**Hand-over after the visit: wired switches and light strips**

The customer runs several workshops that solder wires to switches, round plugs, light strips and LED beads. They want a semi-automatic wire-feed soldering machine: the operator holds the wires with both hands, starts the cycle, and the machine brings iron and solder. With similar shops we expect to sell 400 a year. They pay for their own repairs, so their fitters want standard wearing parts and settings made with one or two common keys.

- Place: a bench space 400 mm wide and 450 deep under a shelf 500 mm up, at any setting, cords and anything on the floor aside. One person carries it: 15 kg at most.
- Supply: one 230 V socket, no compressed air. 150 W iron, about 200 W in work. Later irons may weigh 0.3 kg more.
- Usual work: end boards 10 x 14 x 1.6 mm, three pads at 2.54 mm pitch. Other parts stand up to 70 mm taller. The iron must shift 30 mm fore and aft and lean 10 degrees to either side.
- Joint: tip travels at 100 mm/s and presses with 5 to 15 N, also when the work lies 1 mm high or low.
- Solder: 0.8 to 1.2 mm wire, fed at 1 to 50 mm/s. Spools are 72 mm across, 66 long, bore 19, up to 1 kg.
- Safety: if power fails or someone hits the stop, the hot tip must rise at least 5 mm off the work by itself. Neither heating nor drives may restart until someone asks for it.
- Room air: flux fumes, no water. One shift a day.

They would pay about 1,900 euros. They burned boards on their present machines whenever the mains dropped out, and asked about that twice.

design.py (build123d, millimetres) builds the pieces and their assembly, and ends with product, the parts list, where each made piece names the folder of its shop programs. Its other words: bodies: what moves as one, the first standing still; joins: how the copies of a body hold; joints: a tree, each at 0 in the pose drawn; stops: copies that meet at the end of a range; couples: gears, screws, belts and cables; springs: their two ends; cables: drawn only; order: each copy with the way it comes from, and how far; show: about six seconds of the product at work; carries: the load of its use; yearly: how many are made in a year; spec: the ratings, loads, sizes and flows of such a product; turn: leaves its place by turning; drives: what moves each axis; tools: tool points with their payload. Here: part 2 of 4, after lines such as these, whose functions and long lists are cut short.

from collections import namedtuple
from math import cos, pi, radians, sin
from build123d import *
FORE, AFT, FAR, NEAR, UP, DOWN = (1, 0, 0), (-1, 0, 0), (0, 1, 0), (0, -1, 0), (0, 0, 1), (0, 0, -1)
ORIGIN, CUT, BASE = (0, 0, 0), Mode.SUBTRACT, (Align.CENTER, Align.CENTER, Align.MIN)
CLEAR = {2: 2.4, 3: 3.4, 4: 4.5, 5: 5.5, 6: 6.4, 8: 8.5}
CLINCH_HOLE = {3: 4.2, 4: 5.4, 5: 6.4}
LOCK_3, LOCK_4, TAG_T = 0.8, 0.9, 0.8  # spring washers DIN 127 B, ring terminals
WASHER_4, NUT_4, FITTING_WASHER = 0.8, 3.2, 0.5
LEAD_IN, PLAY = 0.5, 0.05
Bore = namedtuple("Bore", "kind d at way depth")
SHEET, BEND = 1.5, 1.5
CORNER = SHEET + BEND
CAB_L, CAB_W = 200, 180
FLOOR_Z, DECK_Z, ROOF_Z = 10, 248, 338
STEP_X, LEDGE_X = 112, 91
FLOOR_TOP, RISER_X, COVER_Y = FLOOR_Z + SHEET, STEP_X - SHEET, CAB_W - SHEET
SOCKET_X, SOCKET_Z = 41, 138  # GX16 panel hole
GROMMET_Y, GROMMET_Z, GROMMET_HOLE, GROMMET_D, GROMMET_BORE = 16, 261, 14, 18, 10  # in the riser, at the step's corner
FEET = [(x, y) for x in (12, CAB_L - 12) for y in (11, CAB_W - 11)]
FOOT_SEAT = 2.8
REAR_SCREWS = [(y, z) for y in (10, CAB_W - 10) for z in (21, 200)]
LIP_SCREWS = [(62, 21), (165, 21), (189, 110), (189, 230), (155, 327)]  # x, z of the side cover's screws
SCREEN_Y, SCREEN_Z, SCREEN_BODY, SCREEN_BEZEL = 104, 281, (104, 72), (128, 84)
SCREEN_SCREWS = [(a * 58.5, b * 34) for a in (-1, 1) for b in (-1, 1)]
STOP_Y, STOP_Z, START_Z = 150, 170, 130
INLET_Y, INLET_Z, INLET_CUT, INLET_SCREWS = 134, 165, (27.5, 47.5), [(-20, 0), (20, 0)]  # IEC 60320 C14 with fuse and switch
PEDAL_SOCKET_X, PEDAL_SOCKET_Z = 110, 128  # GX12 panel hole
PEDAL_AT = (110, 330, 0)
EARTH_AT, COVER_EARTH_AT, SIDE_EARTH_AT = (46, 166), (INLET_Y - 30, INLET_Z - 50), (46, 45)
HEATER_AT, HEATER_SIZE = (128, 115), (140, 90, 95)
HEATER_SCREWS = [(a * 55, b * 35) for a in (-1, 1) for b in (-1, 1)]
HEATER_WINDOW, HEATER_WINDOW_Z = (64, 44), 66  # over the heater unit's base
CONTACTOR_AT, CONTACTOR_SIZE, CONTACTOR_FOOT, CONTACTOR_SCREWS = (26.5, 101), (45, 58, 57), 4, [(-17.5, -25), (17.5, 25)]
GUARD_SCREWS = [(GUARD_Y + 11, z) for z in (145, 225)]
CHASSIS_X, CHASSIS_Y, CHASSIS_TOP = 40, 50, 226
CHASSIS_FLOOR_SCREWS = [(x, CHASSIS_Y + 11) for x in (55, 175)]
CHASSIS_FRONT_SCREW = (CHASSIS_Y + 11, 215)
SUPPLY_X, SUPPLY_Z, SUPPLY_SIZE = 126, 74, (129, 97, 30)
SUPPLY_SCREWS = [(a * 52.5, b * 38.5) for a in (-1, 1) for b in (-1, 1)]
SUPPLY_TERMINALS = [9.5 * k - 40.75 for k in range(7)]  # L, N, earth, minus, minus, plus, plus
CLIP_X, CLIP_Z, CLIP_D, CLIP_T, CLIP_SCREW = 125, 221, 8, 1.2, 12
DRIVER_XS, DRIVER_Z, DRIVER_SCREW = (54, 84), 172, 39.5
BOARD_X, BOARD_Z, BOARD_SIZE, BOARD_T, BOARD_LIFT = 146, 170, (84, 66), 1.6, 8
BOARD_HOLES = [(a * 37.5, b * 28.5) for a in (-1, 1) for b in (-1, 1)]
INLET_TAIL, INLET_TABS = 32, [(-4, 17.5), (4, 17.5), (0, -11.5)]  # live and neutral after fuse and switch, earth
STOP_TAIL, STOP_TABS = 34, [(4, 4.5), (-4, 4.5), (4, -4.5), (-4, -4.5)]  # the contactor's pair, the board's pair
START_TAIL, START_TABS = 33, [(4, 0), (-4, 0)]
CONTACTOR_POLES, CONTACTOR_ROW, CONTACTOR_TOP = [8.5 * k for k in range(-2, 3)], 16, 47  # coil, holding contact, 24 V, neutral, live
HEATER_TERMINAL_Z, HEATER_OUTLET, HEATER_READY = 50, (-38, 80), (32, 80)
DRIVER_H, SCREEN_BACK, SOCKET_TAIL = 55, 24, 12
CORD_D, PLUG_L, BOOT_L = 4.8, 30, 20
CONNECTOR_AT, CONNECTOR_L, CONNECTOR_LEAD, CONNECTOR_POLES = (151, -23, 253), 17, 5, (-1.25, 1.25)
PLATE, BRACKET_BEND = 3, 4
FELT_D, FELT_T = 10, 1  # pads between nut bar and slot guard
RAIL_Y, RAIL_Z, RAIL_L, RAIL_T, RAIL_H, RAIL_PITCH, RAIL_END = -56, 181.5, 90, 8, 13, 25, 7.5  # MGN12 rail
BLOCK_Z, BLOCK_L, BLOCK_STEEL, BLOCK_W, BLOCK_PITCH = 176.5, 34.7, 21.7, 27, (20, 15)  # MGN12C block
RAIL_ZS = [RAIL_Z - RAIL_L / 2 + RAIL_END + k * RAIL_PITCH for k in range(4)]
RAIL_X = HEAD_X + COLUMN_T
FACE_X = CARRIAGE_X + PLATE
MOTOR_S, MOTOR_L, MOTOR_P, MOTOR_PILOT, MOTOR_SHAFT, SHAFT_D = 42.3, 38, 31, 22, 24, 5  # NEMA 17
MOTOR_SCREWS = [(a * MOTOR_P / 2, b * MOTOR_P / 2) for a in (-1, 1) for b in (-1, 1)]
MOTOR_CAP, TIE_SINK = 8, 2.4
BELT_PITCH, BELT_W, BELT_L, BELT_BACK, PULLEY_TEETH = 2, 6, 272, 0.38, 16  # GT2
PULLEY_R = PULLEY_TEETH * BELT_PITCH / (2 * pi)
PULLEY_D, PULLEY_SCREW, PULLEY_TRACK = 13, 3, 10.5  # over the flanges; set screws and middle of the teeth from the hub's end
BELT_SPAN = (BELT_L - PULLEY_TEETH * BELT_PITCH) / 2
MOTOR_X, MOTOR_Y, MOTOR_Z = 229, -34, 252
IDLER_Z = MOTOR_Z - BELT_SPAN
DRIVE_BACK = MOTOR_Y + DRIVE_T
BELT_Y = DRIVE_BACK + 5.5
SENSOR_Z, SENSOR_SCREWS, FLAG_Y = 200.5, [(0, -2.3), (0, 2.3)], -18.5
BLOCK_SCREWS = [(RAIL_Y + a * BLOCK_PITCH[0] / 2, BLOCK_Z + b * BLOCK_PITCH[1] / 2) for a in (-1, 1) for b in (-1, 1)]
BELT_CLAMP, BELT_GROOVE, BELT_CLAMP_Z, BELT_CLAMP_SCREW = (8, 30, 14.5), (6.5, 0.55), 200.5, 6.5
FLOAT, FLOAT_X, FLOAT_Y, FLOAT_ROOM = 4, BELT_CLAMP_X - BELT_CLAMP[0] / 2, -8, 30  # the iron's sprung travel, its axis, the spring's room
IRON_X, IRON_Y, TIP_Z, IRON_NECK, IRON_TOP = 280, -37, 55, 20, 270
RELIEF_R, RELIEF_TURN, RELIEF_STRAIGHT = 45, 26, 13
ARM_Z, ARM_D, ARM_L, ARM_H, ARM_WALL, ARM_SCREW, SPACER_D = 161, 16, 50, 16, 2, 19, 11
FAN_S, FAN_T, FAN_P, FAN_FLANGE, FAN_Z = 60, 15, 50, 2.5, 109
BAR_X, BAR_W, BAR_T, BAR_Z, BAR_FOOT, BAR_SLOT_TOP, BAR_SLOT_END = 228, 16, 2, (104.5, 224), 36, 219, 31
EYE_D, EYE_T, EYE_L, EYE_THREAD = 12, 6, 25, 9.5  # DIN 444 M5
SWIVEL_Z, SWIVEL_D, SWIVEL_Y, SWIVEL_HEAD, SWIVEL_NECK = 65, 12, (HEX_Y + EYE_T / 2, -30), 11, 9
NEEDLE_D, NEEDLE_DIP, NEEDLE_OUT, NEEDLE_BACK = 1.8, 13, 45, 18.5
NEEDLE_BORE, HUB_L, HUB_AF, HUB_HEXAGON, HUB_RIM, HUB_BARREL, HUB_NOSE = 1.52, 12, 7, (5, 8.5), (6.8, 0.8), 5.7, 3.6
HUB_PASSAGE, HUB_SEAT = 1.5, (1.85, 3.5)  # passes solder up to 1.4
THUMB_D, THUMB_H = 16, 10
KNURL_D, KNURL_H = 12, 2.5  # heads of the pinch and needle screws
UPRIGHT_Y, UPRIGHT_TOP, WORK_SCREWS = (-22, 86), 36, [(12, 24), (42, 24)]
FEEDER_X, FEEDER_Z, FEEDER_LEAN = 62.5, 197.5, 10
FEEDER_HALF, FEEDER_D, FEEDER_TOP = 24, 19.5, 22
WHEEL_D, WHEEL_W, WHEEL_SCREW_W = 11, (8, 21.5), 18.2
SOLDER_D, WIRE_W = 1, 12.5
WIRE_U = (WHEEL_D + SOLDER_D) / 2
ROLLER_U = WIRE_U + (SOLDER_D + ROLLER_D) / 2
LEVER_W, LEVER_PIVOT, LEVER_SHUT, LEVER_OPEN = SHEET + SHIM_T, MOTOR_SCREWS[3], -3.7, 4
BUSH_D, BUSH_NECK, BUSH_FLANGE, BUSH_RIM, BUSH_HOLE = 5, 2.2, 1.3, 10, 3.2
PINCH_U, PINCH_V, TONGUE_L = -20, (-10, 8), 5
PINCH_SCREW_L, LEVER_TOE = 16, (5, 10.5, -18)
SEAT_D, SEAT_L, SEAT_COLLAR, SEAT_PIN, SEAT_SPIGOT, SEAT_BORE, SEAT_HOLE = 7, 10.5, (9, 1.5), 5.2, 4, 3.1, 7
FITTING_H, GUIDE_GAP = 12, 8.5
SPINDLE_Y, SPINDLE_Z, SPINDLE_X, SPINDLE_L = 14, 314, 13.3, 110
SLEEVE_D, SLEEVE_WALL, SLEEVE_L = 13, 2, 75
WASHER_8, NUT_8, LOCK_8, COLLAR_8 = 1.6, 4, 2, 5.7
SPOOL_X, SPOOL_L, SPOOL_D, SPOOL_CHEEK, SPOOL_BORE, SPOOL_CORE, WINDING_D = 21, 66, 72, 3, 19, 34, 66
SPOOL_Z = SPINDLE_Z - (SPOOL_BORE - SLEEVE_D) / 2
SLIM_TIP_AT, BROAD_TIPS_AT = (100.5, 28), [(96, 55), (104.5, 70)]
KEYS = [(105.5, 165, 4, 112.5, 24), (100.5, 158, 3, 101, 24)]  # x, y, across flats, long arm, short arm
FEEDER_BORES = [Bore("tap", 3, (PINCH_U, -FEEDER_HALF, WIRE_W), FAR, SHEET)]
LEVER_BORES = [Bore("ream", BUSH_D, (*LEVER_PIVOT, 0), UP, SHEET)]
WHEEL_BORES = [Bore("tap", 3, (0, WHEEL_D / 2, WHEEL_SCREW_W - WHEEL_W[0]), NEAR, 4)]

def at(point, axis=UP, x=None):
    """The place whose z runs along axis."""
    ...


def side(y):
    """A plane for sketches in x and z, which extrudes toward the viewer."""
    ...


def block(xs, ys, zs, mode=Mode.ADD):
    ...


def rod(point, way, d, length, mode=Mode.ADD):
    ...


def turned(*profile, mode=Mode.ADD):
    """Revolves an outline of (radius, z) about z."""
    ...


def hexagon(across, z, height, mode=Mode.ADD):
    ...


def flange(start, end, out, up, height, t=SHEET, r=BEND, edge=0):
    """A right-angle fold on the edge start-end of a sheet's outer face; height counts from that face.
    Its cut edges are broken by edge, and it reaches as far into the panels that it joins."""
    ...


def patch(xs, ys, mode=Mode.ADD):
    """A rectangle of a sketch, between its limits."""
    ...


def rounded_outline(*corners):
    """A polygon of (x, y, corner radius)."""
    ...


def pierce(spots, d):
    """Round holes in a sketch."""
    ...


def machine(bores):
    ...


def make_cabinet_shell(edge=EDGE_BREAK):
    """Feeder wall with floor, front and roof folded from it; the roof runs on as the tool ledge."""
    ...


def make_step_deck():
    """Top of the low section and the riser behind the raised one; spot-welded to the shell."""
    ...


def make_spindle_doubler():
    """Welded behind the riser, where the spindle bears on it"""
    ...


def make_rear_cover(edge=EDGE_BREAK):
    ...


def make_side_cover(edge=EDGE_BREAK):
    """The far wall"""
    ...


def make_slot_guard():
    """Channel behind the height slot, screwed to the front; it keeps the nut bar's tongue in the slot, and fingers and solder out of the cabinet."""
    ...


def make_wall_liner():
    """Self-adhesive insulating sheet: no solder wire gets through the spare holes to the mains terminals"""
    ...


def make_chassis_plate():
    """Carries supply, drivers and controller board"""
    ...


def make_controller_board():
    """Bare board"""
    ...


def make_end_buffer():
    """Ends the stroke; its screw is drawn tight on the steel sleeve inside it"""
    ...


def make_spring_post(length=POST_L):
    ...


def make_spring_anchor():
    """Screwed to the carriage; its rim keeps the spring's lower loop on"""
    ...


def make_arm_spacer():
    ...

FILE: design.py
# ================================================================ Feeder and spindle

def make_feeder_frame():
    """Origin on the wall, on the motor's axis."""
    edge = CORNER - FEEDER_HALF
    with BuildPart() as frame:
        with BuildSketch():
            add(rounded_outline((-FEEDER_HALF, edge, 0), (FEEDER_HALF, edge, 0), (FEEDER_HALF, FEEDER_TOP, 3), (-FEEDER_HALF, FEEDER_TOP, 3)))
            pierce([(0, 0)], MOTOR_PILOT + 0.3)  # NEMA 17 face
            pierce(MOTOR_SCREWS, CLEAR[3])
        extrude(amount=SHEET)
        flange((-FEEDER_HALF, edge, 0), (FEEDER_HALF, edge, 0), NEAR, UP, FEEDER_D)
        rod((WIRE_U, -FEEDER_HALF, WIRE_W), FAR, CLEAR[6], SHEET, CUT)
        machine(FEEDER_BORES)
    return frame.part


def make_pinch_lever():
    """Carries roller and inlet fitting; its tail is folded down into the spring, and its toe stops on the frame's lower front screw.
    Origin under it, on the motor's axis."""
    edge, front, wire, depth = FEEDER_HALF - CORNER, FEEDER_HALF - 0.5, WIRE_W - LEVER_W, FEEDER_D - LEVER_W
    tail, heel, (back, toe, low) = PINCH_U - SHEET / 2 + CORNER, -8, LEVER_TOE
    with BuildPart() as lever:
        with BuildSketch():
            add(rounded_outline((heel, edge, 0), (heel, edge - 1.5, 0), (7.5, 10, 3), (back, low, 1.5), (toe, low, 1), (toe, -8, 2), (front, -8, 6), (front, edge, 0)))
            pierce([(ROLLER_U, 0)], 7.1)
        extrude(amount=SHEET)
        flange((heel, edge, 0), (front, edge, 0), FAR, UP, CORNER)
        with BuildSketch(side(FEEDER_HALF)):
            add(rounded_outline((tail, CORNER, 0), (front, CORNER, 0), (front, depth, 2), (tail, depth, 0)))
            pierce([(WIRE_U, wire)], CLEAR[6])
        extrude(amount=SHEET)
        flange((tail, FEEDER_HALF, wire - 5), (tail, FEEDER_HALF, wire + 5), AFT, NEAR, FEEDER_HALF - PINCH_V[1])
        block((PINCH_U - SHEET / 2, PINCH_U + SHEET / 2), (PINCH_V[1] - TONGUE_L, PINCH_V[1]), (wire - 2.3, wire + 2.3))
        machine(LEVER_BORES)
    return lever.part


def make_pivot_bush():
    with BuildPart() as bush:
        rod(ORIGIN, UP, BUSH_D - PLAY, BUSH_NECK)
        chamfer(bush.edges().sort_by(Axis.Z)[0], LEAD_IN / 2)
        rod((0, 0, BUSH_NECK), UP, BUSH_RIM, BUSH_FLANGE)
        Hole(BUSH_HOLE / 2)
    return bush.part


def make_drive_wheel():
    """Straight-knurled where the solder runs; a set screw bears on the shaft's flat."""
    with BuildPart() as wheel:
        rod(ORIGIN, UP, WHEEL_D, WHEEL_W[1] - WHEEL_W[0])
        chamfer(wheel.edges().sort_by(Axis.Z)[0], LEAD_IN)
        Hole(SHAFT_D / 2)
        machine(WHEEL_BORES)
    return wheel.part


def make_spring_seat():
    """Rides on the adjusting screw's tip; its spigot guides the spring. Origin under the spring."""
    with BuildPart() as seat:
        rod(ORIGIN, DOWN, SEAT_D, SEAT_L)
        rod(ORIGIN, DOWN, *SEAT_COLLAR)
        rod(ORIGIN, UP, SEAT_PIN, SEAT_SPIGOT)
        chamfer(seat.edges().sort_by(Axis.Z)[-1], LEAD_IN)
        rod((0, 0, -SEAT_L), UP, SEAT_BORE, SEAT_HOLE, CUT)
    return seat.part


def make_spool_sleeve():
    with BuildPart() as sleeve:
        rod(ORIGIN, UP, SLEEVE_D, SLEEVE_L)
        rod(ORIGIN, UP, SLEEVE_D - 2 * SLEEVE_WALL, SLEEVE_L, CUT)
    return sleeve.part


# ================================================================ Standard parts

def shank(d, length, top=0):
    turned((0, -length), (0.38 * d, -length), (d / 2, 0.12 * d - length), (d / 2, top), (0, top))


def cross_recess(z, width, depth):
    with BuildSketch(Plane.XY.offset(z)) as cross:
        Rectangle(width, width / 4)
        Rectangle(width / 4, width)
    extrude(cross.sketch, -depth, mode=CUT)


def make_cap_screw(d, length):  # ISO 4762
    r, key = {3: (2.75, 2.5), 4: (3.5, 3), 5: (4.25, 4)}[d]
    with BuildPart() as screw:
        turned((0, 0), (r, 0), (r, 0.9 * d), (r - 0.08 * d, d), (0, d))
        shank(d, length)
        hexagon(key, d, -0.55 * d, CUT)
    return screw.part


def domed_head(r, rim, top, height):
    with BuildSketch(Plane.XZ) as outline:
        with BuildLine():
            Polyline((top, height), (0, height), (0, 0), (r, 0), (r, rim))
            RadiusArc((r, rim), (top, height), -1.1 * r)
        make_face()
    revolve(outline.sketch.faces(), Axis.Z)


def make_button_screw(d, length):  # ISO 7380
    r, key = {3: (2.85, 2), 4: (3.8, 2.5), 5: (4.75, 3)}[d]
    with BuildPart() as screw:
        domed_head(r, 0.08 * d, 0.65 * key, 0.55 * d)
        shank(d, length)
        hexagon(key, 0.55 * d, -0.33 * d, CUT)
    return screw.part


def make_pan_screw(d, length):  # ISO 7045
    r = {2: 2, 3: 2.8}[d]
    with BuildPart() as screw:
        domed_head(r, 0.36 * d, 0.58 * r, 0.8 * d)
        shank(d, length)
        cross_recess(0.8 * d, d, 0.45 * d)
    return screw.part


def make_sunk_screw(d, length):  # ISO 10642
    with BuildPart() as screw:
        turned((0, -0.62 * d), (d / 2, -0.62 * d), (1.12 * d, 0), (0, 0))
        shank(d, length, -0.62 * d)
        hexagon((d + 1) / 2, 0, -0.4 * d, CUT)
    return screw.part


def make_set_screw(d, length):  # ISO 4026
    with BuildPart() as screw:
        shank(d, length)
        hexagon(d / 2, 0, -0.4 * d, CUT)
    return screw.part


def hexagon_head(across, height):
    hexagon(across, 0, height)
    turned((0, 0), (0.48 * across, 0), (0.6 * across, 0.07 * across), (0.6 * across, height - 0.07 * across), (0.48 * across, height), (0, height), mode=Mode.INTERSECT)


def make_nut(d, across, height):  # ISO 4032, ISO 4035
    with BuildPart() as nut:
        hexagon_head(across, height)
        rod(ORIGIN, UP, d, height, CUT)
    return nut.part


def make_lock_nut():  # ISO 10511 M3
    with BuildPart() as nut:
        hexagon_head(5.5, 2.4)
        turned((0, 2.4), (2.6, 2.4), (2.2, 4), (0, 4))
        Hole(1.5)
    return nut.part


def make_eye_bolt():  # DIN 444 M5; origin in the eye
    with BuildPart() as bolt:
        with Locations(at(ORIGIN, FAR)):
            Cylinder(EYE_D / 2, EYE_T)
        chamfer(bolt.edges().filter_by(GeomType.CIRCLE), 0.7)
        turned((0, 0), (2.2, 0), (2.2, EYE_L - EYE_THREAD - 0.5), (2.5, EYE_L - EYE_THREAD), (2.5, EYE_L - 0.6), (1.9, EYE_L), (0, EYE_L))
        rod((0, -EYE_T, 0), FAR, 5.1, 2 * EYE_T, CUT)
    return bolt.part


def make_tipped_screw():
    """M4 x 8 thumb screw, origin at its nylon tip; both are one solid"""
    with BuildPart() as screw:
        turned((0, 0), (1, 0), (1, 1), (1.6, 1), (2, 1.4), (2, 8), (KNURL_D / 2, 8), (KNURL_D / 2, 8 + KNURL_H), (0, 8 + KNURL_H))
        flutes(KNURL_D, 24, 8, KNURL_H, 0.7)
    return screw.part


def make_cable_clip():
    """P-clip; the cables run along y, the screw is at +x."""
    with BuildPart() as clip:
        with BuildSketch(Plane.XZ):
            patch((0, CLIP_SCREW + 5), (0, 2 * CLIP_T))
            with Locations((0, CLIP_D / 2 + CLIP_T)):
                Circle(CLIP_D / 2 + CLIP_T)
                Circle(CLIP_D / 2, mode=CUT)
        extrude(amount=5, both=True)
        rod((CLIP_SCREW, 0, 0), UP, 4.4, 2 * CLIP_T, CUT)
    return clip.part


def make_spindle_bolt():  # ISO 4017 M8
    with BuildPart() as bolt:
        hexagon_head(13, 5.3)
        shank(8, SPINDLE_L)
    return bolt.part


def make_ring(bore, outer, height):
    """Washers, standoffs, collars and lengths of tube."""
    with BuildPart() as ring:
        rod(ORIGIN, UP, outer, height)
        rod(ORIGIN, UP, bore, height, CUT)
    return ring.part


def make_nylon_collar():
    with BuildPart() as collar:
        rod(ORIGIN, UP, 14, COLLAR_8)
        fillet(collar.edges().filter_by(GeomType.CIRCLE), 1.2)
        rod(ORIGIN, UP, 8.2, COLLAR_8, CUT)
    return collar.part


def make_clinch_nut(d):
    outer, height = {3: (6.3, 1.5), 4: (7.9, 2), 5: (8.7, 2)}[d]
    with BuildPart() as nut:
        turned((d / 2, -0.9), (CLINCH_HOLE[d] / 2, -0.9), (CLINCH_HOLE[d] / 2, 0), (outer / 2, 0), (outer / 2, height), (d / 2, height))
    return nut.part


def make_earth_stud():
    with BuildPart() as stud:
        turned((0, 0), (2, 0), (2, 15.5), (1.5, 16), (0, 16))
    return stud.part


def make_ring_terminal():
    with BuildPart() as terminal:
        rod(ORIGIN, UP, 8, TAG_T)
        block((0, 9), (-2, 2), (0, TAG_T))
        rod((7, 0, 2.2), FORE, 4.3, 10)
        rod(ORIGIN, UP, 4.3, 1, CUT)
    return terminal.part


def flutes(d, count, z, height, width):
    """Grip grooves round a knob."""
    with BuildSketch(Plane.XY.offset(z)) as grooves:
        with PolarLocations(d / 2, count):
            Rectangle(width, width)
    extrude(grooves.sketch, height, mode=CUT)


def make_thumb_screw():
    with BuildPart() as screw:
        turned((0, 0), (4.5, 0), (4.5, THUMB_H / 2), (THUMB_D / 2, THUMB_H / 2), (THUMB_D / 2, THUMB_H), (0, THUMB_H))
        flutes(THUMB_D, 30, THUMB_H / 2, THUMB_H / 2, 0.7)
        shank(5, 10)
    return screw.part


def make_pinch_screw():
    """Thin knurled head, turned by hand"""
    with BuildPart() as screw:
        rod(ORIGIN, UP, KNURL_D, KNURL_H)
        flutes(KNURL_D, 24, 0, KNURL_H, 0.7)
        shank(3, PINCH_SCREW_L)
    return screw.part


def make_rubber_foot():
    with BuildPart() as foot:
        turned((0, -FLOOR_Z), (7, -FLOOR_Z), (7.5, 0), (0, 0))
        fillet(foot.edges().group_by(Axis.Z)[0], 1.1)
        rod(ORIGIN, DOWN, 3.3, FLOOR_Z, CUT)
        rod((0, 0, -FOOT_SEAT), DOWN, 6.8, FLOOR_Z, CUT)
        rod((0, 0, -FOOT_SEAT), UP, 8.4, 1, CUT)  # its washer is moulded in
    return foot.part


def make_felt_pad():
    with BuildPart() as pad:
        rod(ORIGIN, UP, FELT_D, FELT_T)
    return pad.part


def make_grommet():
    with BuildPart() as grommet:
        rod(ORIGIN, UP, GROMMET_D, 2)
        rod((0, 0, -SHEET), DOWN, GROMMET_D, 2)
        fillet(grommet.edges().filter_by(GeomType.CIRCLE), 0.8)
        rod(ORIGIN, DOWN, GROMMET_HOLE, SHEET)
        rod((0, 0, 2), DOWN, GROMMET_BORE, 6, CUT)
    return grommet.part


# ================================================================ Bought drive units

def motor_slice(top, height, corner):
    with BuildSketch(Plane.XY.offset(top)) as outline:
        Rectangle(MOTOR_S, MOTOR_S)
        chamfer(outline.vertices(), corner)
    extrude(outline.sketch, -height)


def make_motor_case():
    """End caps and stator of a NEMA 17 stepper; the face lies on z = 0 and the socket points to -x."""
    with BuildPart() as case:
        motor_slice(0, 8, 4)
        motor_slice(-8, MOTOR_L - 17, 5.5)
        motor_slice(9 - MOTOR_L, 9, 4)
        rod(ORIGIN, UP, MOTOR_PILOT, 2)
        block((-MOTOR_S / 2 - 3, 0), (-4.5, 4.5), (2 - MOTOR_L, 9 - MOTOR_L))
        turned((0, -MOTOR_L), (4.5, -MOTOR_L), (4.5, 1.5 - MOTOR_L), (8, 1.5 - MOTOR_L), (8, 6.5 - MOTOR_L), (13.15, 6.5 - MOTOR_L), (13.15, -5.5),
               (8, -5.5), (8, -0.5), (4.5, -0.5), (4.5, 2), (0, 2), mode=CUT)
        for x, y in MOTOR_SCREWS:
            rod((x, y, 0), DOWN, 3, MOTOR_CAP, CUT)
            rod((x, y, -MOTOR_L), UP, 3.2, MOTOR_L - MOTOR_CAP, CUT)
            rod((x, y, -MOTOR_L), UP, 6.4, TIE_SINK, CUT)
    return case.part


def make_motor_fittings(ties):
    """The motor's two bearings and its tie screws."""
    tie = make_pan_screw(3, 25)
    with BuildPart() as fittings:
        for z in (-5.5, 1.5 - MOTOR_L):
            turned((2.52, z), (8, z), (8, z + 5), (2.52, z + 5))
        with Locations(*[at((x, y, TIE_SINK - MOTOR_L), DOWN) for x, y in ties]):
            add(tie)
    return fittings.part


def make_motor_rotor():
    with BuildPart() as rotor:
        turned((0, 1.8 - MOTOR_L), (1.2, 1 - MOTOR_L), (2.5, 1 - MOTOR_L), (2.5, 6.55 - MOTOR_L), (3.5, 6.55 - MOTOR_L), (3.5, 9 - MOTOR_L), (13, 9 - MOTOR_L),
               (13, -8), (3.5, -8), (3.5, -5.55), (2.5, -5.55), (2.5, MOTOR_SHAFT - 0.3), (2.2, MOTOR_SHAFT), (0, MOTOR_SHAFT))
        block((-3, 3), (2, 3), (MOTOR_SHAFT - 15, MOTOR_SHAFT), CUT)
    return rotor.part


def make_motor_pulley():
    """GT2; origin at the hub's end."""
    with BuildPart() as pulley:
        with BuildSketch(Plane.XY.offset(PULLEY_TRACK)):
            Circle(PULLEY_R - 0.26)
            with PolarLocations(PULLEY_R - 0.26, PULLEY_TEETH, start_angle=180 / PULLEY_TEETH):
                SlotOverall(1.6, 1.4, mode=CUT)
        extrude(amount=3.5, both=True)
        rod((0, 0, PULLEY_TRACK + 3.5), UP, PULLEY_D, 1)
        rod(ORIGIN, UP, PULLEY_D, PULLEY_TRACK - 3.5)
        Hole(SHAFT_D / 2)
        for way in (FAR, FORE):
            rod((0, 0, PULLEY_SCREW), way, 3, PULLEY_D, CUT)
    return pulley.part


def make_idler_wheel():
    with BuildPart() as wheel:
        with BuildSketch():
            Circle(PULLEY_R - 0.26)
            with PolarLocations(PULLEY_R - 0.26, PULLEY_TEETH, start_angle=180 / PULLEY_TEETH):
                SlotOverall(1.6, 1.4, mode=CUT)
        extrude(amount=3.5, both=True)
        for a in (-1, 1):
            rod((0, 0, a * 3.5), (0, 0, a), PULLEY_D, 1)
        rod((0, 0, -5), UP, 5.06, 10, CUT)
    return wheel.part


def make_idler_race():
    """The inner rings of the idler's bearings, with a washer on each side."""
    with BuildPart() as race:
        turned((1.55, -5.5), (3.5, -5.5), (3.5, -4.7), (2.5, -4.7), (2.5, 4.7), (3.5, 4.7), (3.5, 5.5), (1.55, 5.5))
    return race.part


def belt_point(s, out):
    """The point s along the belt's pitch line and out beyond it; the motor's axis is the origin, the idler lies at +y."""
    way, s = (1, s) if s < BELT_L / 2 else (-1, s - BELT_L / 2)
    turn = max(s - BELT_SPAN, 0) / PULLEY_R
    x, y = (PULLEY_R + out) * cos(turn), min(s, BELT_SPAN) - BELT_SPAN / 2 + (PULLEY_R + out) * sin(turn)
    return way * x, BELT_SPAN / 2 + way * y


def make_belt():
    tooth = [(-0.65, -0.25), (-0.3, -0.95), (0.3, -0.95), (0.65, -0.25)]
    with BuildPart() as belt:
        with BuildSketch():
            with Locations((0, BELT_SPAN / 2)):
                SlotCenterToCenter(BELT_SPAN, 2 * (PULLEY_R + BELT_BACK), rotation=90)
            Polygon(*[belt_point((k + 0.5) * BELT_PITCH + s, out) for k in range(BELT_L // BELT_PITCH) for s, out in tooth], align=None, mode=CUT)
        extrude(amount=BELT_W / 2, both=True)
    return belt.part


def rail_section(length, play, mode):
    """MGN12, seated on x = 0 and running along z."""
    half = [(-play, 6 + play), (3.6, 6 + play), (4.6, 5 + play), (5.4, 5 + play), (6.4, 6 + play), (RAIL_T + play, 6 + play)]
    with BuildSketch() as section:
        Polygon(*[(x, -y) for x, y in half], *half[::-1], align=None)
    extrude(section.sketch, length / 2, both=True, mode=mode)


def make_rail():
    with BuildPart() as rail:
        rail_section(RAIL_L, 0, Mode.ADD)
        with Locations(*[at((RAIL_T, 0, z - RAIL_Z), FORE) for z in RAIL_ZS]):
            CounterBoreHole(1.75, 3, 4.5)
    return rail.part


def make_rail_block():
    with BuildPart() as runner:
        block((3, RAIL_H), (-BLOCK_W / 2, BLOCK_W / 2), (-BLOCK_STEEL / 2, BLOCK_STEEL / 2))
        rail_section(BLOCK_L, 0.03, CUT)
        for y, z in BLOCK_SCREWS:
            rod((RAIL_H, y - RAIL_Y, z - BLOCK_Z), AFT, 3, 3.8, CUT)
    return runner.part


def make_block_ends(inner, outer):
    """The block's ball returns, or its wipers: one at each end."""
    with BuildPart() as ends:
        for a in (-1, 1):
            block((3, RAIL_H - 0.5), (0.2 - BLOCK_W / 2, BLOCK_W / 2 - 0.2), (a * inner / 2, a * outer / 2))
        rail_section(BLOCK_L, 0.1, CUT)
    return ends.part


def make_fan_frame():
    corners = [(a * FAN_P / 2, b * FAN_P / 2) for a in (-1, 1) for b in (-1, 1)]
    with BuildPart() as frame:
        with BuildSketch(Plane.XY, Plane.XY.offset(FAN_T - FAN_FLANGE)):
            RectangleRounded(FAN_S, FAN_S, 4)
        extrude(amount=FAN_FLANGE)
        with BuildSketch():
            for angle in (-45, 45):
                Rectangle(1.3 * FAN_P, 2, rotation=angle)
            with Locations(*corners):
                Circle(4.5)
        extrude(amount=FAN_T)
        with Locations(*[(x, y, FAN_T) for x, y in corners]):
            CounterBoreHole(CLEAR[4] / 2, 3.7, FAN_T - FAN_FLANGE)
        rod(ORIGIN, UP, FAN_S - 0.4, FAN_T)
        rod(ORIGIN, UP, FAN_S - 3, FAN_T, CUT)
        with BuildSketch(Plane.XY.offset(FAN_T - FAN_FLANGE)):
            Circle(13)
            with PolarLocations(20.5, 4, start_angle=45):
                Rectangle(17, 3)
        extrude(amount=FAN_FLANGE)
        turned((0, 2), (4, 2), (4, 4), (3, 4), (3, FAN_T), (0, FAN_T))
    return frame.part


def make_fan_rotor():
    top = FAN_T - FAN_FLANGE - 0.3
    with BuildPart() as blade:
        for r, lean, chord in ((12, 48, 12), (26, 30, 17)):
            with BuildSketch(Plane((r, 0, top / 2 + 0.4), (0, cos(radians(lean)), sin(radians(lean))), FORE)):
                Rectangle(chord, 0.9)
        loft()
    with BuildPart() as rotor:
        rod((0, 0, 0.8), UP, 26, top - 0.8)
        with PolarLocations(0, 7):
            add(blade.part)
        turned((0, 1.9), (4.1, 1.9), (4.1, 4.1), (3.03, 4.1), (3.03, FAN_T), (0, FAN_T), mode=CUT)
    return rotor.part


def make_fitting_body():
    """Push-in fitting, M6, bored through for a 4 mm tube."""
    with BuildPart() as body:
        hexagon_head(9, 7)
        turned((0, -6), (3, -6), (3, 7), (4.2, 7), (3.8, 9), (0, 9))
        turned((0, -6), (2, -6), (2, 5.5), (3.2, 5.5), (3.2, 6.5), (2.8, 6.5), (2.8, 9), (0, 9), mode=CUT)
    return body.part


def make_fitting_collar():
    with BuildPart() as collar:
        rod((0, 0, FITTING_H), DOWN, 9.5, 1.8)
        fillet(collar.edges().filter_by(GeomType.CIRCLE), 0.6)
        turned((0, 5.5), (3.2, 5.5), (3.2, 6.5), (2.8, 6.5), (2.8, 10.5), (0, 10.5))
        rod(ORIGIN, UP, 4, FITTING_H, CUT)
    return collar.part


def make_guide_tube():
    """PTFE tube 4 x 2; the end at the wheels is countersunk, so that the solder finds it with the lever pressed."""
    length = FEEDER_HALF + FITTING_H - GUIDE_GAP
    with BuildPart() as tube:
        turned((1.9, 0), (2, 0), (2, length), (1, length), (1, 1.6))
    return tube.part


def make_needle():
    """Capillary tube; origin where it is clamped."""
    back = HUB_L - HUB_SEAT[1] - NEEDLE_BACK
    with BuildPart() as needle:
        rod((0, 0, back), UP, NEEDLE_D, NEEDLE_OUT - back)
        Hole(NEEDLE_BORE / 2)
    return needle.part


# ================================================================ The iron, a bought unit; origin at the end of the tip

NECK_Z = (ARM_Z - ARM_H / 2 - TIP_Z, ARM_Z + ARM_H / 2 - TIP_Z)
NUT_Z, GRIP_TOP, CAP_Z = (79, 93.5), 151.5, (200, IRON_TOP - TIP_Z)
COIL_R, COIL_WIRE, COIL_TOP = 10.5, 1.3, 75


def make_iron_tip():
    with BuildPart() as tip:
        turned((0, 11), (3.9, 11), (4.3, 13), (4.3, 20), (3, 20), (3, 48), (0, 48))
        with BuildSketch(Plane.YZ):
            Polygon((-0.8, 0), (0.8, 0), (2, 12), (-2, 12), align=None)
        extrude(amount=3.8, both=True)
    return tip.part


def make_iron_barrel():
    with BuildPart() as barrel:
        turned((3, 20), (4.6, 20), (6.1, 22.5), (6.1, 44), (5.7, 45), (5.7, NUT_Z[0] + 3), (5.2, NUT_Z[0] + 3), (5.2, 23), (3, 23))
        for way in ((1, -1, 0), (-1, 1, 0)):  # slots that keep the heat from the nut
            with BuildSketch(Plane((0, 0, 55), UP, way)), GridLocations(9, 0, 2, 1):
                SlotOverall(6, 1.6)
            extrude(amount=7, mode=CUT)
    return barrel.part


def make_iron_heater():
    """Induction coil round the tip's shank, and the thermocouple's stem"""
    with BuildPart() as heater:
        turned((3, 24), (4.8, 24), (4.8, 52), (2, 52), (2, NECK_Z[1]), (0, NECK_Z[1]), (0, 48), (3, 48))
    return heater.part


def make_iron_terminal_board():
    """Joins heater, thermocouple and earth to the cord"""
    with BuildPart() as board:
        block((-4.9, 4.9), (-0.8, 0.8), (NECK_Z[1], NECK_Z[1] + 45))
    return board.part


def make_iron_nut():
    low, top = NUT_Z
    seat = COIL_R - COIL_WIRE / 2
    with BuildPart() as nut:
        turned((5.7, COIL_TOP - 6), (seat, COIL_TOP - 6), (seat, COIL_TOP - 1), (7, COIL_TOP - 1), (7, low), (10, low), (10.5, low + 1), (10.5, top - 3),
               (11.6, top - 2.2), (11.6, top - 0.8), (10.5, top), (8, top), (8, low + 3), (5.7, low + 3))
        flutes(21, 20, low, top - low - 4.5, 1.5)
    return nut.part


def make_iron_grip():
    top = NECK_Z[1]
    with BuildPart() as grip:
        with BuildSketch(Plane.XZ):
            with BuildLine():
                Polyline((9, top + 14), (8.5, GRIP_TOP - 1), (7.8, GRIP_TOP), (7, GRIP_TOP), (7, top + 6), (5, top + 6), (5, NUT_Z[0] + 3), (8, NUT_Z[0] + 3), (8, NUT_Z[1]),
                         (IRON_NECK / 2, NUT_Z[1]), (IRON_NECK / 2, top), (11.8, top), (11.8, top + 2.5), (10.4, top + 3.5))
                RadiusArc((10.4, top + 3.5), (9, top + 14), 45)
            make_face()
        revolve(axis=Axis.Z)
    return grip.part

def make_iron_handle():
    with BuildPart() as handle:
        turned((5, NECK_Z[1] + 6), (7, NECK_Z[1] + 6), (7, GRIP_TOP), (6.8, GRIP_TOP + 22), (7.2, CAP_Z[0]), (5, CAP_Z[0]))
    return handle.part


def make_iron_cap():
    with BuildPart() as cap:
        turned((5, CAP_Z[0]), (7.3, CAP_Z[0]), (7, CAP_Z[1] - 0.6), (6.4, CAP_Z[1]), (3, CAP_Z[1]), (3, CAP_Z[1] - 2), (5, CAP_Z[1] - 2))
    return cap.part


def make_cord_bush():
    """Ribbed strain relief, bent by the cord; origin on the iron's cap."""
    with BuildLine(Plane.XZ) as spine:
        Line((0, 0), (0, RELIEF_STRAIGHT))
        CenterArc((-RELIEF_R, RELIEF_STRAIGHT), RELIEF_R, 0, RELIEF_TURN)
    path, ribs = spine.wire(), 10
    with BuildPart() as bush:
        with BuildSketch():
            Circle(3.3)
        sweep(path=path)
        rod(ORIGIN, UP, 12.4, 4.5)
        for k in range(ribs):
            along = 0.17 + 0.76 * k / (ribs - 1)
            rod(path @ along, path % along, 11.8 - 0.45 * k, 1.7)
        with BuildSketch():
            Circle(CORD_D / 2 + 0.1)
        sweep(path=path, mode=CUT)
    return bush.part


def make_guard_coil():
    """Close-wound on the nut, open round the barrel, and drawn in toward the tip."""
    turns = [(COIL_R, 1.4)] * 7 + [(COIL_R, 5.5)] * 8 + [(8, 5.5), (6.7, 4)]  # radius at the end of each turn, and its pitch
    points, radius, z, steps = [], COIL_R, COIL_TOP, 12
    for end, pitch in turns:
        points += [Vector(radius + (end - radius) * k / steps, 0, z - pitch * k / steps).rotate(Axis.Z, -360 * k / steps) for k in range(steps)]
        radius, z = end, z - pitch
    with BuildPart() as coil:
        with BuildLine():
            wind = Spline(*points)
        with BuildSketch(Plane(wind @ 0, z_dir=wind % 0)):
            Circle(COIL_WIRE / 2 - 0.02)
        sweep(is_frenet=True)
    return coil.part


def make_slim_tip():
    """Spare tip; origin under its collar."""
    with BuildPart() as tip:
        turned((0, -19), (4, -19), (4, 0), (5, 0), (5, 4), (4.4, 4.5), (3.6, 17), (3.6, 29), (1.6, 30), (1.4, 35), (0, 35))
        block((-0.8, 0.8), (-5, -2.6), (5.5, 24.5), CUT)
        rod((0, -2.6, 27), NEAR, 1.6, 2, CUT)
    return tip.part


def make_broad_tip():
    """Spare tip; origin under its head."""
    with BuildPart() as tip:
        turned((0, -44), (2.25, -44), (2.25, 0), (4, 0), (4.2, 8), (5, 8.5), (5, 14), (2.5, 17), (0, 17))
        for a in (-1, 1):
            block((-6, 6), (a * 2, a * 6), (8.5, 18), CUT)
    return tip.part


def make_hex_key(across, long, short):  # ISO 2936
    top = long - across / 2
    with BuildPart() as key:
        with BuildLine(Plane.XZ):
            FilletPolyline((0, 0), (0, top), (-short, top), radius=2 * across)
        with BuildSketch():
            RegularPolygon(across / 2, 6, major_radius=False, rotation=30)
        sweep()
    return key.part


def make_spool_reel():
    with BuildPart() as reel:
        rod(ORIGIN, UP, SPOOL_D, SPOOL_CHEEK)
        rod((0, 0, SPOOL_L), DOWN, SPOOL_D, SPOOL_CHEEK)
        fillet(reel.edges().filter_by(GeomType.CIRCLE), 0.8)
        rod(ORIGIN, UP, SPOOL_CORE, SPOOL_L)
        rod(ORIGIN, UP, SPOOL_BORE, SPOOL_L, CUT)
    return reel.part


def make_solder_winding():
    low, high, r = SPOOL_CHEEK, SPOOL_L - SPOOL_CHEEK, WINDING_D / 2
    lay = 1.2 * SOLDER_D
    turns = [(r - 0.1 * (k % 2 == 0), low + k * lay / 2) for k in range(2 * round((high - low) / lay) + 1)]
    with BuildPart() as winding:
        turned((SPOOL_CORE / 2, low), *turns, (SPOOL_CORE / 2, high))
    return winding.part


# ================================================================ Bought electrics

def make_gx_socket(d):
    """GX panel socket; the panel's back lies on z = 0 and the plug comes from +z."""
    with BuildPart() as socket:
        turned((0, -7.5), (d / 2, -7.5), (d / 2, -2.5), (d / 2 + 1.5, -2.5), (d / 2 + 1.5, 0), (d / 2, 0), (d / 2, 11.5), (d / 2 - 1.4, 11.5), (d / 2 - 1.4, 1), (0, 1))
        with Locations((0, 0, -SOCKET_TAIL)), PolarLocations(0.24 * d, 5 if d == 16 else 2):
            Cylinder(0.75, 4.5, align=BASE)
    return socket.part


def make_gx_nut(d):
    with BuildPart() as nut:
        hexagon(d + 3, 0, 2)
        rod(ORIGIN, UP, d + 4.6, 2, Mode.INTERSECT)
        rod(ORIGIN, UP, d, 2, CUT)
    return nut.part


def make_gx_plug(d):
    """In its socket's frame."""
    r = d / 2
    with BuildPart() as plug:
        turned((0, 1), (r - 1.55, 1), (r - 1.55, 11.5), (r, 11.5), (r, 4.5), (r + 1.5, 4.5), (r + 1.5, 15), (r, 15), (r, 24), (r - 2, PLUG_L), (0, PLUG_L))
        flutes(d + 3, 30, 6, 7.5, 0.7)
        for a in (-1, 1):  # the cord clamp's ears and screws
            block((a * (r - 3), a * (r + 1)), (-1.5, 1.5), (PLUG_L - 4.5, PLUG_L - 0.5))
            rod((a * (r - 0.8), 1.5, PLUG_L - 2.5), FAR, 3.2, 1.6)
    return plug.part


def make_plug_boot():
    with BuildPart() as boot:
        turned((CORD_D / 2 + 0.1, 0), (5.5, 0), (5.3, 5), (3.4, BOOT_L), (CORD_D / 2 + 0.1, BOOT_L))
    return boot.part


def make_fan_connector():
    """Latched two-pole wire-to-wire pair."""
    with BuildPart() as pair:
        block((-CONNECTOR_L / 2, 0), (-2.5, 2.5), (-3.3, 3.3))
        block((0, CONNECTOR_L / 2), (-3, 3), (-4.2, 4.2))
        block((2.5, CONNECTOR_L / 2), (-3, -2.2), (-2.4, 2.4), CUT)
        block((1, CONNECTOR_L / 2 - 1), (-4, -2), (-1.1, 1.1))
        for z in CONNECTOR_POLES:
            rod((-CONNECTOR_L / 2, 0, z), FORE, 1.6, CONNECTOR_L, CUT)
    return pair.part


def make_home_sensor():
    """Slotted light barrier; origin on the strip's far face"""
    slot = FLAG_Y - DRIVE_BACK - SHEET
    with BuildPart() as sensor:
        block((-2.5, 6.5), (0, 13.5), (-4.5, 4.5))
        block((-3, 4.4), (slot - 2, slot + 2), (-5, 5), CUT)
        for x, z in SENSOR_SCREWS:
            rod((x, 0, z), FAR, 2, 5.3, CUT)
    return sensor.part


def make_power_supply():
    """Base on z = 0, terminals at +x"""
    length, width, height = SUPPLY_SIZE
    edge = length / 2 - 17
    with BuildPart() as supply:
        block((-length / 2, edge), (-width / 2, width / 2), (0, height))
        block((edge, length / 2), (-width / 2, width / 2), (0, 6))
        block((edge, edge + 15), (SUPPLY_TERMINALS[0] - 5.5, SUPPLY_TERMINALS[-1] + 5.5), (0, 17))
        for y in SUPPLY_TERMINALS:
            rod((edge + 8.5, y, 17), UP, 6.6, 2.5)
            for a in (-1, 1):
                block((edge, edge + 15), (y + a * 4, y + a * 5.5), (17, 25))
        with Locations((-8.5, 0, height)), GridLocations(12, 12, 8, 7):
            Cylinder(3.5, 2, mode=CUT)
        for x, y in SUPPLY_SCREWS:
            rod((x, y, 0), UP, 3, 4, CUT)
    return supply.part


def make_stepper_driver():
    """Stands on its edge, with plug-in terminals on top"""
    with BuildPart() as driver:
        block((-10, 10), (-43, 43), (0, 3))
        block((-10, 10), (-35, 35), (3, DRIVER_H - 8))
        for ys in ((-32, -18), (-14, 8), (12, 32)):
            block((-4, 4), ys, (DRIVER_H - 8, DRIVER_H))
        with Locations((10, 0, 25)), GridLocations(0, 6, 1, 10):
            Box(6, 3, 36, mode=CUT)
        for a in (-1, 1):
            rod((0, a * DRIVER_SCREW, 0), UP, CLEAR[3] + 0.2, 3, CUT)
    return driver.part


def make_heater_unit():
    """Transformer, generator and temperature control in one case, with display and keys at +x"""
    length, width, height = HEATER_SIZE
    with BuildPart() as unit:
        block((-length / 2, length / 2), (-width / 2, width / 2), (0, height))
        fillet(unit.edges().filter_by(Axis.X).group_by(Axis.Z)[-1], 6)
        with Locations((0, 0, height)), GridLocations(0, 7, 1, 10):
            Box(length - 20, 3, 4, mode=CUT)
        block((length / 2 - 1, length / 2), (-20, 20), (HEATER_WINDOW_Z, HEATER_WINDOW_Z + 16), CUT)
        for y in (-18, 0, 18):
            rod((length / 2, y, HEATER_WINDOW_Z - 11), FORE, 9, 3)
        block((-length / 2 - 8, -length / 2), (-16, 16), (HEATER_TERMINAL_Z - 7, HEATER_TERMINAL_Z + 7))
        rod((-length / 2, *HEATER_OUTLET), AFT, 12, 8)
        rod((-length / 2, *HEATER_READY), AFT, 8, 8)
        for x, y in HEATER_SCREWS:
            rod((x, y, 0), UP, 4, 8, CUT)
    return unit.part


def make_screen_case():
    """Touchscreen; the panel's face lies on z = 0"""
    with BuildPart() as case:
        with BuildSketch():
            RectangleRounded(*SCREEN_BEZEL, 4)
        extrude(amount=PLATE)
        with BuildSketch():
            Rectangle(*SCREEN_BODY)
        extrude(amount=-SCREEN_BACK)
        block((-48, 48), (-27.5, 27.5), (1, PLATE), CUT)
        machine([Bore("sink", CLEAR[3], (x, y, PLATE), DOWN, PLATE) for x, y in SCREEN_SCREWS])
    return case.part


def make_screen_glass():
    with BuildPart() as glass:
        block((-48, 48), (-27.5, 27.5), (1, PLATE - 0.5))
    return glass.part


def make_mains_inlet():
    """Screwed C14 inlet with fuse drawer and rocker; the panel's face lies on z = 0"""
    width, height = INLET_CUT
    with BuildPart() as inlet:
        with BuildSketch():
            RectangleRounded(31, 51.5, 2)
            SlotOverall(50, 10)
        extrude(amount=3)
        with BuildSketch():
            RectangleRounded(width - 0.4, height - 0.4, 2.3)
        extrude(amount=-24)
        with BuildSketch(Plane.XY.offset(3)):
            with Locations((0, -13.5)):
                Polygon((-12.3, -8.3), (12.3, -8.3), (12.3, 3.3), (7.3, 8.3), (-7.3, 8.3), (-12.3, 3.3), align=None)
        extrude(amount=-16.5, mode=CUT)
        with Locations((-7, -15.5, -14), (7, -15.5, -14), (0, -11.5, -14)):
            Box(2, 4, 15.5, align=BASE)
        with Locations(*[(x, y, -INLET_TAIL) for x, y in INLET_TABS]):
            Box(0.8, 4.8, 8, align=BASE)
        block((-12, 12), (-3.7, 4.3), (2.2, 3), CUT)
        with BuildSketch(side(14)):
            Polygon((-8.8, 3), (8.8, 3), (8.8, 6), (0, 4), (-8.8, 3.6), align=None)
        extrude(amount=6.3, both=True)
        machine([Bore("sink", CLEAR[3], (x, y, 3), DOWN, 3) for x, y in INLET_SCREWS])
    return inlet.part


def make_stop_body():
    """Stop button with two opening contacts; the panel's face lies on z = 0"""
    with BuildPart() as body:
        turned((0, -28), (7.8, -28), (7.8, -9.5), (8, -9.5), (8, 0), (10, 0), (10, 4), (9, 5), (6.6, 5), (6.6, -6), (0, -6))
        with Locations(*[(x, y, -STOP_TAIL) for x, y in STOP_TABS]):
            Box(2.8, 0.5, 6, align=BASE)
    return body.part


def make_stop_head():
    with BuildPart() as head:
        rod((0, 0, 13), UP, 30, 14)
        fillet(head.edges().group_by(Axis.Z)[-1], 7)
        rod((0, 0, -2), UP, 13.1, 15)
    return head.part


def make_start_body():
    """Push button with one closing contact; the panel's face lies on z = 0"""
    with BuildPart() as body:
        turned((0, -26), (7.8, -26), (7.8, -15), (8, -15), (8, 0), (9, 0), (9, 1.4), (8.4, 2), (6.05, 2), (6.05, -6.5), (0, -6.5))
        with Locations(*[(x, y, -START_TAIL) for x, y in START_TABS]):
            Box(0.5, 2.8, 7, align=BASE)
    return body.part


def make_start_head():
    with BuildPart() as head:
        rod((0, 0, -4), UP, 12, 6.3)
    return head.part


def make_contactor():
    """Miniature contactor with two rows of covered screw terminals; base on z = 0"""
    width, length, height = CONTACTOR_SIZE
    across = (-width / 2, width / 2)
    with BuildPart() as contactor:
        block(across, (-length / 2, length / 2), (0, CONTACTOR_FOOT))
        block(across, (-CONTACTOR_ROW - 4.5, CONTACTOR_ROW + 4.5), (0, CONTACTOR_TOP))
        block(across, (-10, 10), (0, height))
        with Locations(*[(x, a * CONTACTOR_ROW, CONTACTOR_TOP) for x in CONTACTOR_POLES for a in (-1, 1)]):
            Cylinder(2.5, 2, mode=CUT)
        for x, y in CONTACTOR_SCREWS:
            rod((x, y, 0), UP, CLEAR[4], CONTACTOR_FOOT, CUT)
    return contactor.part


def make_pedal_base():
    """Foot switch; its cord leaves at -y"""
    with BuildPart() as base:
        with BuildSketch():
            with Locations((0, 52)):
                RectangleRounded(60, 104, 6)
        extrude(amount=8)
        block((-24, 24), (0, 24), (8, 22))
    return base.part


def make_pedal_tread():
    with BuildPart() as tread:
        with BuildSketch(Plane.YZ):
            Polygon((4, 22), (26, 22), (102, 15), (102, 19), (26, 28), (4, 28), align=None)
        extrude(amount=29, both=True)
    return tread.part


# ================================================================ Places

LEAN, DIP = radians(FEEDER_LEAN), radians(NEEDLE_DIP)
FEEDER = at((FEEDER_X, 0, FEEDER_Z), NEAR, (cos(LEAN), 0, sin(LEAN)))
FEED_MOTOR = FEEDER * Pos(0, 0, -SHEET)
FEED_IN, FEED_OUT = [FEEDER * at((WIRE_U, a * FEEDER_HALF, WIRE_W), (0, a, 0), FORE) for a in (1, -1)]
PINCH = FEEDER * at((PINCH_U, PINCH_V[0], WIRE_W), FAR)
STROKE_MOTOR = at((MOTOR_X, MOTOR_Y, MOTOR_Z), FAR, FORE)
PULLEY, IDLER = [at((MOTOR_X, BELT_Y, z), FAR, FORE) for z in (MOTOR_Z, IDLER_Z)]
PULLEY_HUB = PULLEY * at((0, 0, PULLEY_TRACK), DOWN, FAR)
BLOCK = Pos(RAIL_X, RAIL_Y, BLOCK_Z)
FLOAT_AT = Pos(FLOAT_X, FLOAT_Y, BELT_CLAMP_Z)
IRON = Pos(IRON_X, IRON_Y, TIP_Z)
FAN = at((FACE_X, IRON_Y, FAN_Z), FORE, FAR)
NEEDLE = at((BAR_X, IRON_Y, SWIVEL_Z), (cos(DIP), 0, -sin(DIP)), FAR)
HUB = NEEDLE * Pos(0, 0, -NEEDLE_BACK)
SPOOL = at((SPOOL_X, SPINDLE_Y, SPOOL_Z), FORE)
IRON_SOCKET = at((SOCKET_X, SHEET, SOCKET_Z), NEAR, FORE)
PEDAL_SOCKET = at((PEDAL_SOCKET_X, COVER_Y, PEDAL_SOCKET_Z), FAR, FORE)
SUPPLY = at((SUPPLY_X, CHASSIS_Y, SUPPLY_Z), NEAR, AFT)
FEED_DRIVER, STROKE_DRIVER = [at((x, CHASSIS_Y + SHEET, DRIVER_Z), FAR, AFT) for x in DRIVER_XS]
BOARD = at((BOARD_X, CHASSIS_Y + BOARD_LIFT, BOARD_Z), FAR, AFT)
HEATER = Pos(*HEATER_AT, FLOOR_TOP)
SCREEN = at((CAB_L, SCREEN_Y, SCREEN_Z), FORE, FAR)
STOP, START = [at((CAB_L, STOP_Y, z), FORE, FAR) for z in (STOP_Z, START_Z)]
CONTACTOR = Pos(*CONTACTOR_AT, FLOOR_TOP)
INLET = at((0, INLET_Y, INLET_Z), AFT, NEAR)
# The inlet's earth lead lies lowest on the floor stud, under a nut of its own.
EARTH_TERMINALS = [at((*EARTH_AT, FLOOR_TOP), UP, AFT),
                   *[at((*EARTH_AT, FLOOR_TOP + LOCK_4 + NUT_4 + TAG_T * k), UP, way) for k, way in enumerate((FORE, NEAR, (-1, -1, 0)), 1)],
                   at((SHEET, *COVER_EARTH_AT), FORE, UP), at((SIDE_EARTH_AT[0], COVER_Y, SIDE_EARTH_AT[1]), NEAR, UP)]
CLIP = at((CLIP_X, CHASSIS_Y + SHEET, CLIP_Z), FAR, DOWN)
SPINDLE_NUT_X = RISER_X - WASHER_8 - NUT_8
COLLAR_X = SPINDLE_NUT_X - 2 * COLLAR_8
SLEEVE_X = COLLAR_X - WASHER_8 - SLEEVE_L


def on_spindle(x, way=FORE):
    return at((x, SPINDLE_Y, SPINDLE_Z), way, UP)


if __name__ == "__main__":
    clinch_3, clinch_4, standoff = make_clinch_nut(3), make_clinch_nut(4), make_ring(3, CLINCH_HOLE[3], BOARD_LIFT)
    pan_2x6, pan_3x6, pan_3x8, pan_3x12 = make_pan_screw(2, 6), make_pan_screw(3, 6), make_pan_screw(3, 8), make_pan_screw(3, 12)
    button_3x4, button_3x6, button_4x6, button_5x8 = make_button_screw(3, 4), make_button_screw(3, 6), make_button_screw(4, 6), make_button_screw(5, 8)
    cap_3x8, cap_4x10, cap_4x25, cap_5x12, cap_5x16 = make_cap_screw(3, 8), make_cap_screw(4, 10), make_cap_screw(4, 25), make_cap_screw(5, 12), make_cap_screw(5, 16)
    sunk_3x8, set_3x3, clinch_5, lock_3 = make_sunk_screw(3, 8), make_set_screw(3, 3), make_clinch_nut(5), make_ring(3.1, 6.2, LOCK_3)
    washer_3, wide_washer, washer_8 = make_ring(3.2, 7, 0.5), make_ring(5.3, 15, 1), make_ring(8.4, 16, WASHER_8)
    nut_6, nut_8, collar = make_nut(6, 10, 3), make_nut(8, 13, NUT_8), make_nylon_collar()
    foot, foot_washer, buffer = make_rubber_foot(), make_ring(3.3, 8.4, 1), make_end_buffer()
    motor_case, motor_rotor = make_motor_case(), make_motor_rotor()
    fitting, fitting_collar, guide = make_fitting_body(), make_fitting_collar(), make_guide_tube()
    spring_post, spring_anchor, arm_spacer = make_spring_post(), make_spring_anchor(), make_arm_spacer()
    driver, broad_tip, earth_stud = make_stepper_driver(), make_broad_tip(), make_earth_stud()

    assembly = Compound(children=[
        Location() * make_cabinet_shell(),  # Cabinet shell-1
        Location() * make_step_deck(),  # Step deck-1
        Pos(STEP_X, SPINDLE_Y, SPINDLE_Z) * make_spindle_doubler(),  # Spindle doubler-1
        Location() * make_slot_guard(),  # Slot guard-1
        *[at((CAB_L - 2 * SHEET, y, z), AFT) * clinch_3 for y, z in GUARD_SCREWS],  # Guard clinch nut
        *[at((CAB_L, y, z), FORE) * button_3x6 for y, z in GUARD_SCREWS],  # Guard screw
        Location() * make_rear_cover(),  # Rear cover-1
        Location() * make_side_cover(),  # Side cover-1
        *[Pos(x, y, FLOOR_TOP) * clinch_3 for x, y in FEET],  # Shell clinch nut
        *[at((2 * SHEET, y, z), FORE) * clinch_3 for y, z in REAR_SCREWS[:2]],  # Shell clinch nut
        *[at((x, COVER_Y - SHEET, z), NEAR) * clinch_3 for x, z in LIP_SCREWS],  # Shell clinch nut
        *[SCREEN * at((x, y, -SHEET), DOWN) * clinch_3 for x, y in SCREEN_SCREWS],  # Shell clinch nut
        *[at((2 * SHEET, y, z), FORE) * clinch_3 for y, z in REAR_SCREWS[2:]],  # Cover clinch nut
        *[at((CAB_L - SHEET, y, z), AFT) * clinch_4 for y, z in WORK_SCREWS],  # Work plate clinch nut
        *[at((0, y, z), AFT) * pan_3x6 for y, z in REAR_SCREWS],  # Rear cover screw
        *[at((x, CAB_W, z), FAR) * pan_3x6 for x, z in LIP_SCREWS],  # Side cover screw
        *[Pos(x, y, FLOOR_Z) * foot for x, y in FEET],  # Foot
        *[Pos(x, y, FLOOR_Z - FOOT_SEAT) * foot_washer for x, y in FEET],  # Foot washer
        *[at((x, y, FLOOR_Z - FOOT_SEAT), DOWN) * pan_3x6 for x, y in FEET],  # Foot screw
        at((RISER_X, GROMMET_Y, GROMMET_Z), AFT) * make_grommet(),  # Grommet-1
        Location() * make_wall_liner(),  # Wall liner-1
        Pos(*EARTH_AT, FLOOR_Z) * earth_stud,  # Earth stud-1
        at((0, *COVER_EARTH_AT), FORE) * earth_stud,  # Earth stud-2
        EARTH_TERMINALS[5] * Pos(0, 0, -SHEET) * earth_stud,  # Earth stud-3
        *[place * make_ring_terminal() for place in EARTH_TERMINALS],  # Earth terminal
        *[place * Pos(0, 0, TAG_T) * make_ring(4.1, 7.6, LOCK_4) for place in EARTH_TERMINALS[3:] + EARTH_TERMINALS[:1]],  # Earth lock washer
        *[place * Pos(0, 0, TAG_T + LOCK_4) * make_nut(4, 7, NUT_4) for place in EARTH_TERMINALS[3:] + EARTH_TERMINALS[:1]],  # Earth nut

        Location() * make_chassis_plate(),  # Chassis plate-1
        *[Pos(x, y, FLOOR_TOP + SHEET) * clinch_3 for x, y in CHASSIS_FLOOR_SCREWS],  # Chassis clinch nut
        at((CAB_L - 2 * SHEET, *CHASSIS_FRONT_SCREW), AFT) * clinch_3,  # Chassis clinch nut
        *[at((x, CHASSIS_Y, DRIVER_Z + a * DRIVER_SCREW), NEAR) * clinch_3 for x in DRIVER_XS for a in (-1, 1)],  # Chassis clinch nut
        *[at((x, y, FLOOR_Z), DOWN) * button_3x6 for x, y in CHASSIS_FLOOR_SCREWS],  # Chassis screw
        at((CAB_L, *CHASSIS_FRONT_SCREW), FORE) * button_3x6,  # Chassis screw
        SUPPLY * make_power_supply(),  # Power supply-1
        *[SUPPLY * at((x, y, -SHEET), DOWN) * lock_3 for x, y in SUPPLY_SCREWS],  # Supply lock washer
        *[SUPPLY * at((x, y, -SHEET - LOCK_3), DOWN) * button_3x4 for x, y in SUPPLY_SCREWS],  # Supply screw
        CLIP * make_cable_clip(),  # Cable clip-1
        CLIP * at((CLIP_SCREW, 0, -SHEET), DOWN) * clinch_4,  # Clip clinch nut-1
        CLIP * Pos(CLIP_SCREW, 0, 2 * CLIP_T) * button_4x6,  # Clip screw-1
        *[place * driver for place in (FEED_DRIVER, STROKE_DRIVER)],  # Stepper driver
        *[place * Pos(0, a * DRIVER_SCREW, 3) * pan_3x8 for place in (FEED_DRIVER, STROKE_DRIVER) for a in (-1, 1)],  # Driver screw
        *[BOARD * Pos(x, y, -BOARD_LIFT) * standoff for x, y in BOARD_HOLES],  # Board standoff
        BOARD * make_controller_board(),  # Controller board-1
        *[BOARD * Pos(x, y, BOARD_T) * pan_3x6 for x, y in BOARD_HOLES],  # Board screw
        HEATER * make_heater_unit(),  # Soldering station-1
        *[HEATER * at((x, y, -SHEET), DOWN) * button_4x6 for x, y in HEATER_SCREWS],  # Station screw
        SCREEN * make_screen_case(),  # Touchscreen-1
        SCREEN * make_screen_glass(),  # Touchscreen glass-1
        *[SCREEN * Pos(x, y, PLATE) * sunk_3x8 for x, y in SCREEN_SCREWS],  # Touchscreen screw
        STOP * make_stop_body(),  # Emergency stop body-1
        STOP * make_stop_head(),  # Emergency stop button-1
        STOP * at((0, 0, -SHEET), DOWN) * make_gx_nut(16),  # Emergency stop nut-1
        START * make_start_body(),  # Start button body-1
        START * make_start_head(),  # Start button-1
        START * at((0, 0, -SHEET), DOWN) * make_gx_nut(16),  # Start button nut-1
        CONTACTOR * make_contactor(),  # Contactor-1
        *[CONTACTOR * at((x, y, -SHEET), DOWN) * clinch_4 for x, y in CONTACTOR_SCREWS],  # Contactor clinch nut
        *[CONTACTOR * Pos(x, y, CONTACTOR_FOOT) * cap_4x10 for x, y in CONTACTOR_SCREWS],  # Contactor screw
        INLET * make_mains_inlet(),  # Mains inlet-1
        *[INLET * at((x, y, -SHEET), DOWN) * clinch_3 for x, y in INLET_SCREWS],  # Inlet clinch nut
        *[INLET * Pos(x, y, 3) * sunk_3x8 for x, y in INLET_SCREWS],  # Inlet screw
        IRON_SOCKET * make_gx_socket(16),  # Iron socket-1
        IRON_SOCKET * Pos(0, 0, SHEET) * make_gx_nut(16),  # Iron socket nut-1
        IRON_SOCKET * make_gx_plug(16),  # Iron plug-1
        IRON_SOCKET * Pos(0, 0, PLUG_L) * make_plug_boot(),  # Iron plug boot-1
        PEDAL_SOCKET * make_gx_socket(12),  # Pedal socket-1
        PEDAL_SOCKET * Pos(0, 0, SHEET) * make_gx_nut(12),  # Pedal socket nut-1
        PEDAL_SOCKET * make_gx_plug(12),  # Pedal plug-1
        Pos(PEDAL_AT) * make_pedal_base(),  # Foot switch-1
        Pos(PEDAL_AT) * make_pedal_tread(),  # Foot switch tread-1
        Pos(CONNECTOR_AT) * make_fan_connector(),  # Fan connector-1

        on_spindle(SPINDLE_X, AFT) * make_spindle_bolt(),  # Spindle bolt-1
        on_spindle(SPINDLE_X) * make_ring(8.1, 12.7, LOCK_8),  # Spindle lock washer-1
        *[on_spindle(x) * washer_8 for x in (SLEEVE_X - WASHER_8, COLLAR_X - WASHER_8, RISER_X - WASHER_8, STEP_X + PLATE)],  # Spindle washer
        on_spindle(SLEEVE_X) * make_spool_sleeve(),  # Spool sleeve-1
        *[on_spindle(COLLAR_X + k * COLLAR_8) * collar for k in (0, 1)],  # Spindle collar
        *[on_spindle(x) * nut_8 for x in (SPINDLE_NUT_X, STEP_X + PLATE + WASHER_8)],  # Spindle nut
        SPOOL * make_spool_reel(),  # Spool reel-1
        SPOOL * make_solder_winding(),  # Solder winding-1
        Pos(*SLIM_TIP_AT, ROOF_Z) * make_slim_tip(),  # Spare slim tip-1
        *[Pos(x, y, ROOF_Z) * broad_tip for x, y in BROAD_TIPS_AT],  # Spare broad tip
        Pos(*KEYS[0][:2], DECK_Z) * make_hex_key(*KEYS[0][2:]),  # Large hex key-1
        Pos(*KEYS[1][:2], DECK_Z) * make_hex_key(*KEYS[1][2:]),  # Small hex key-1

        FEED_MOTOR * motor_case,  # Feed motor stator-1
        FEED_MOTOR * make_motor_fittings(MOTOR_SCREWS),  # Feed motor bearings-1
        FEED_MOTOR * motor_rotor,  # Feed motor rotor-1
        FEEDER * make_feeder_frame(),  # Feeder frame-1
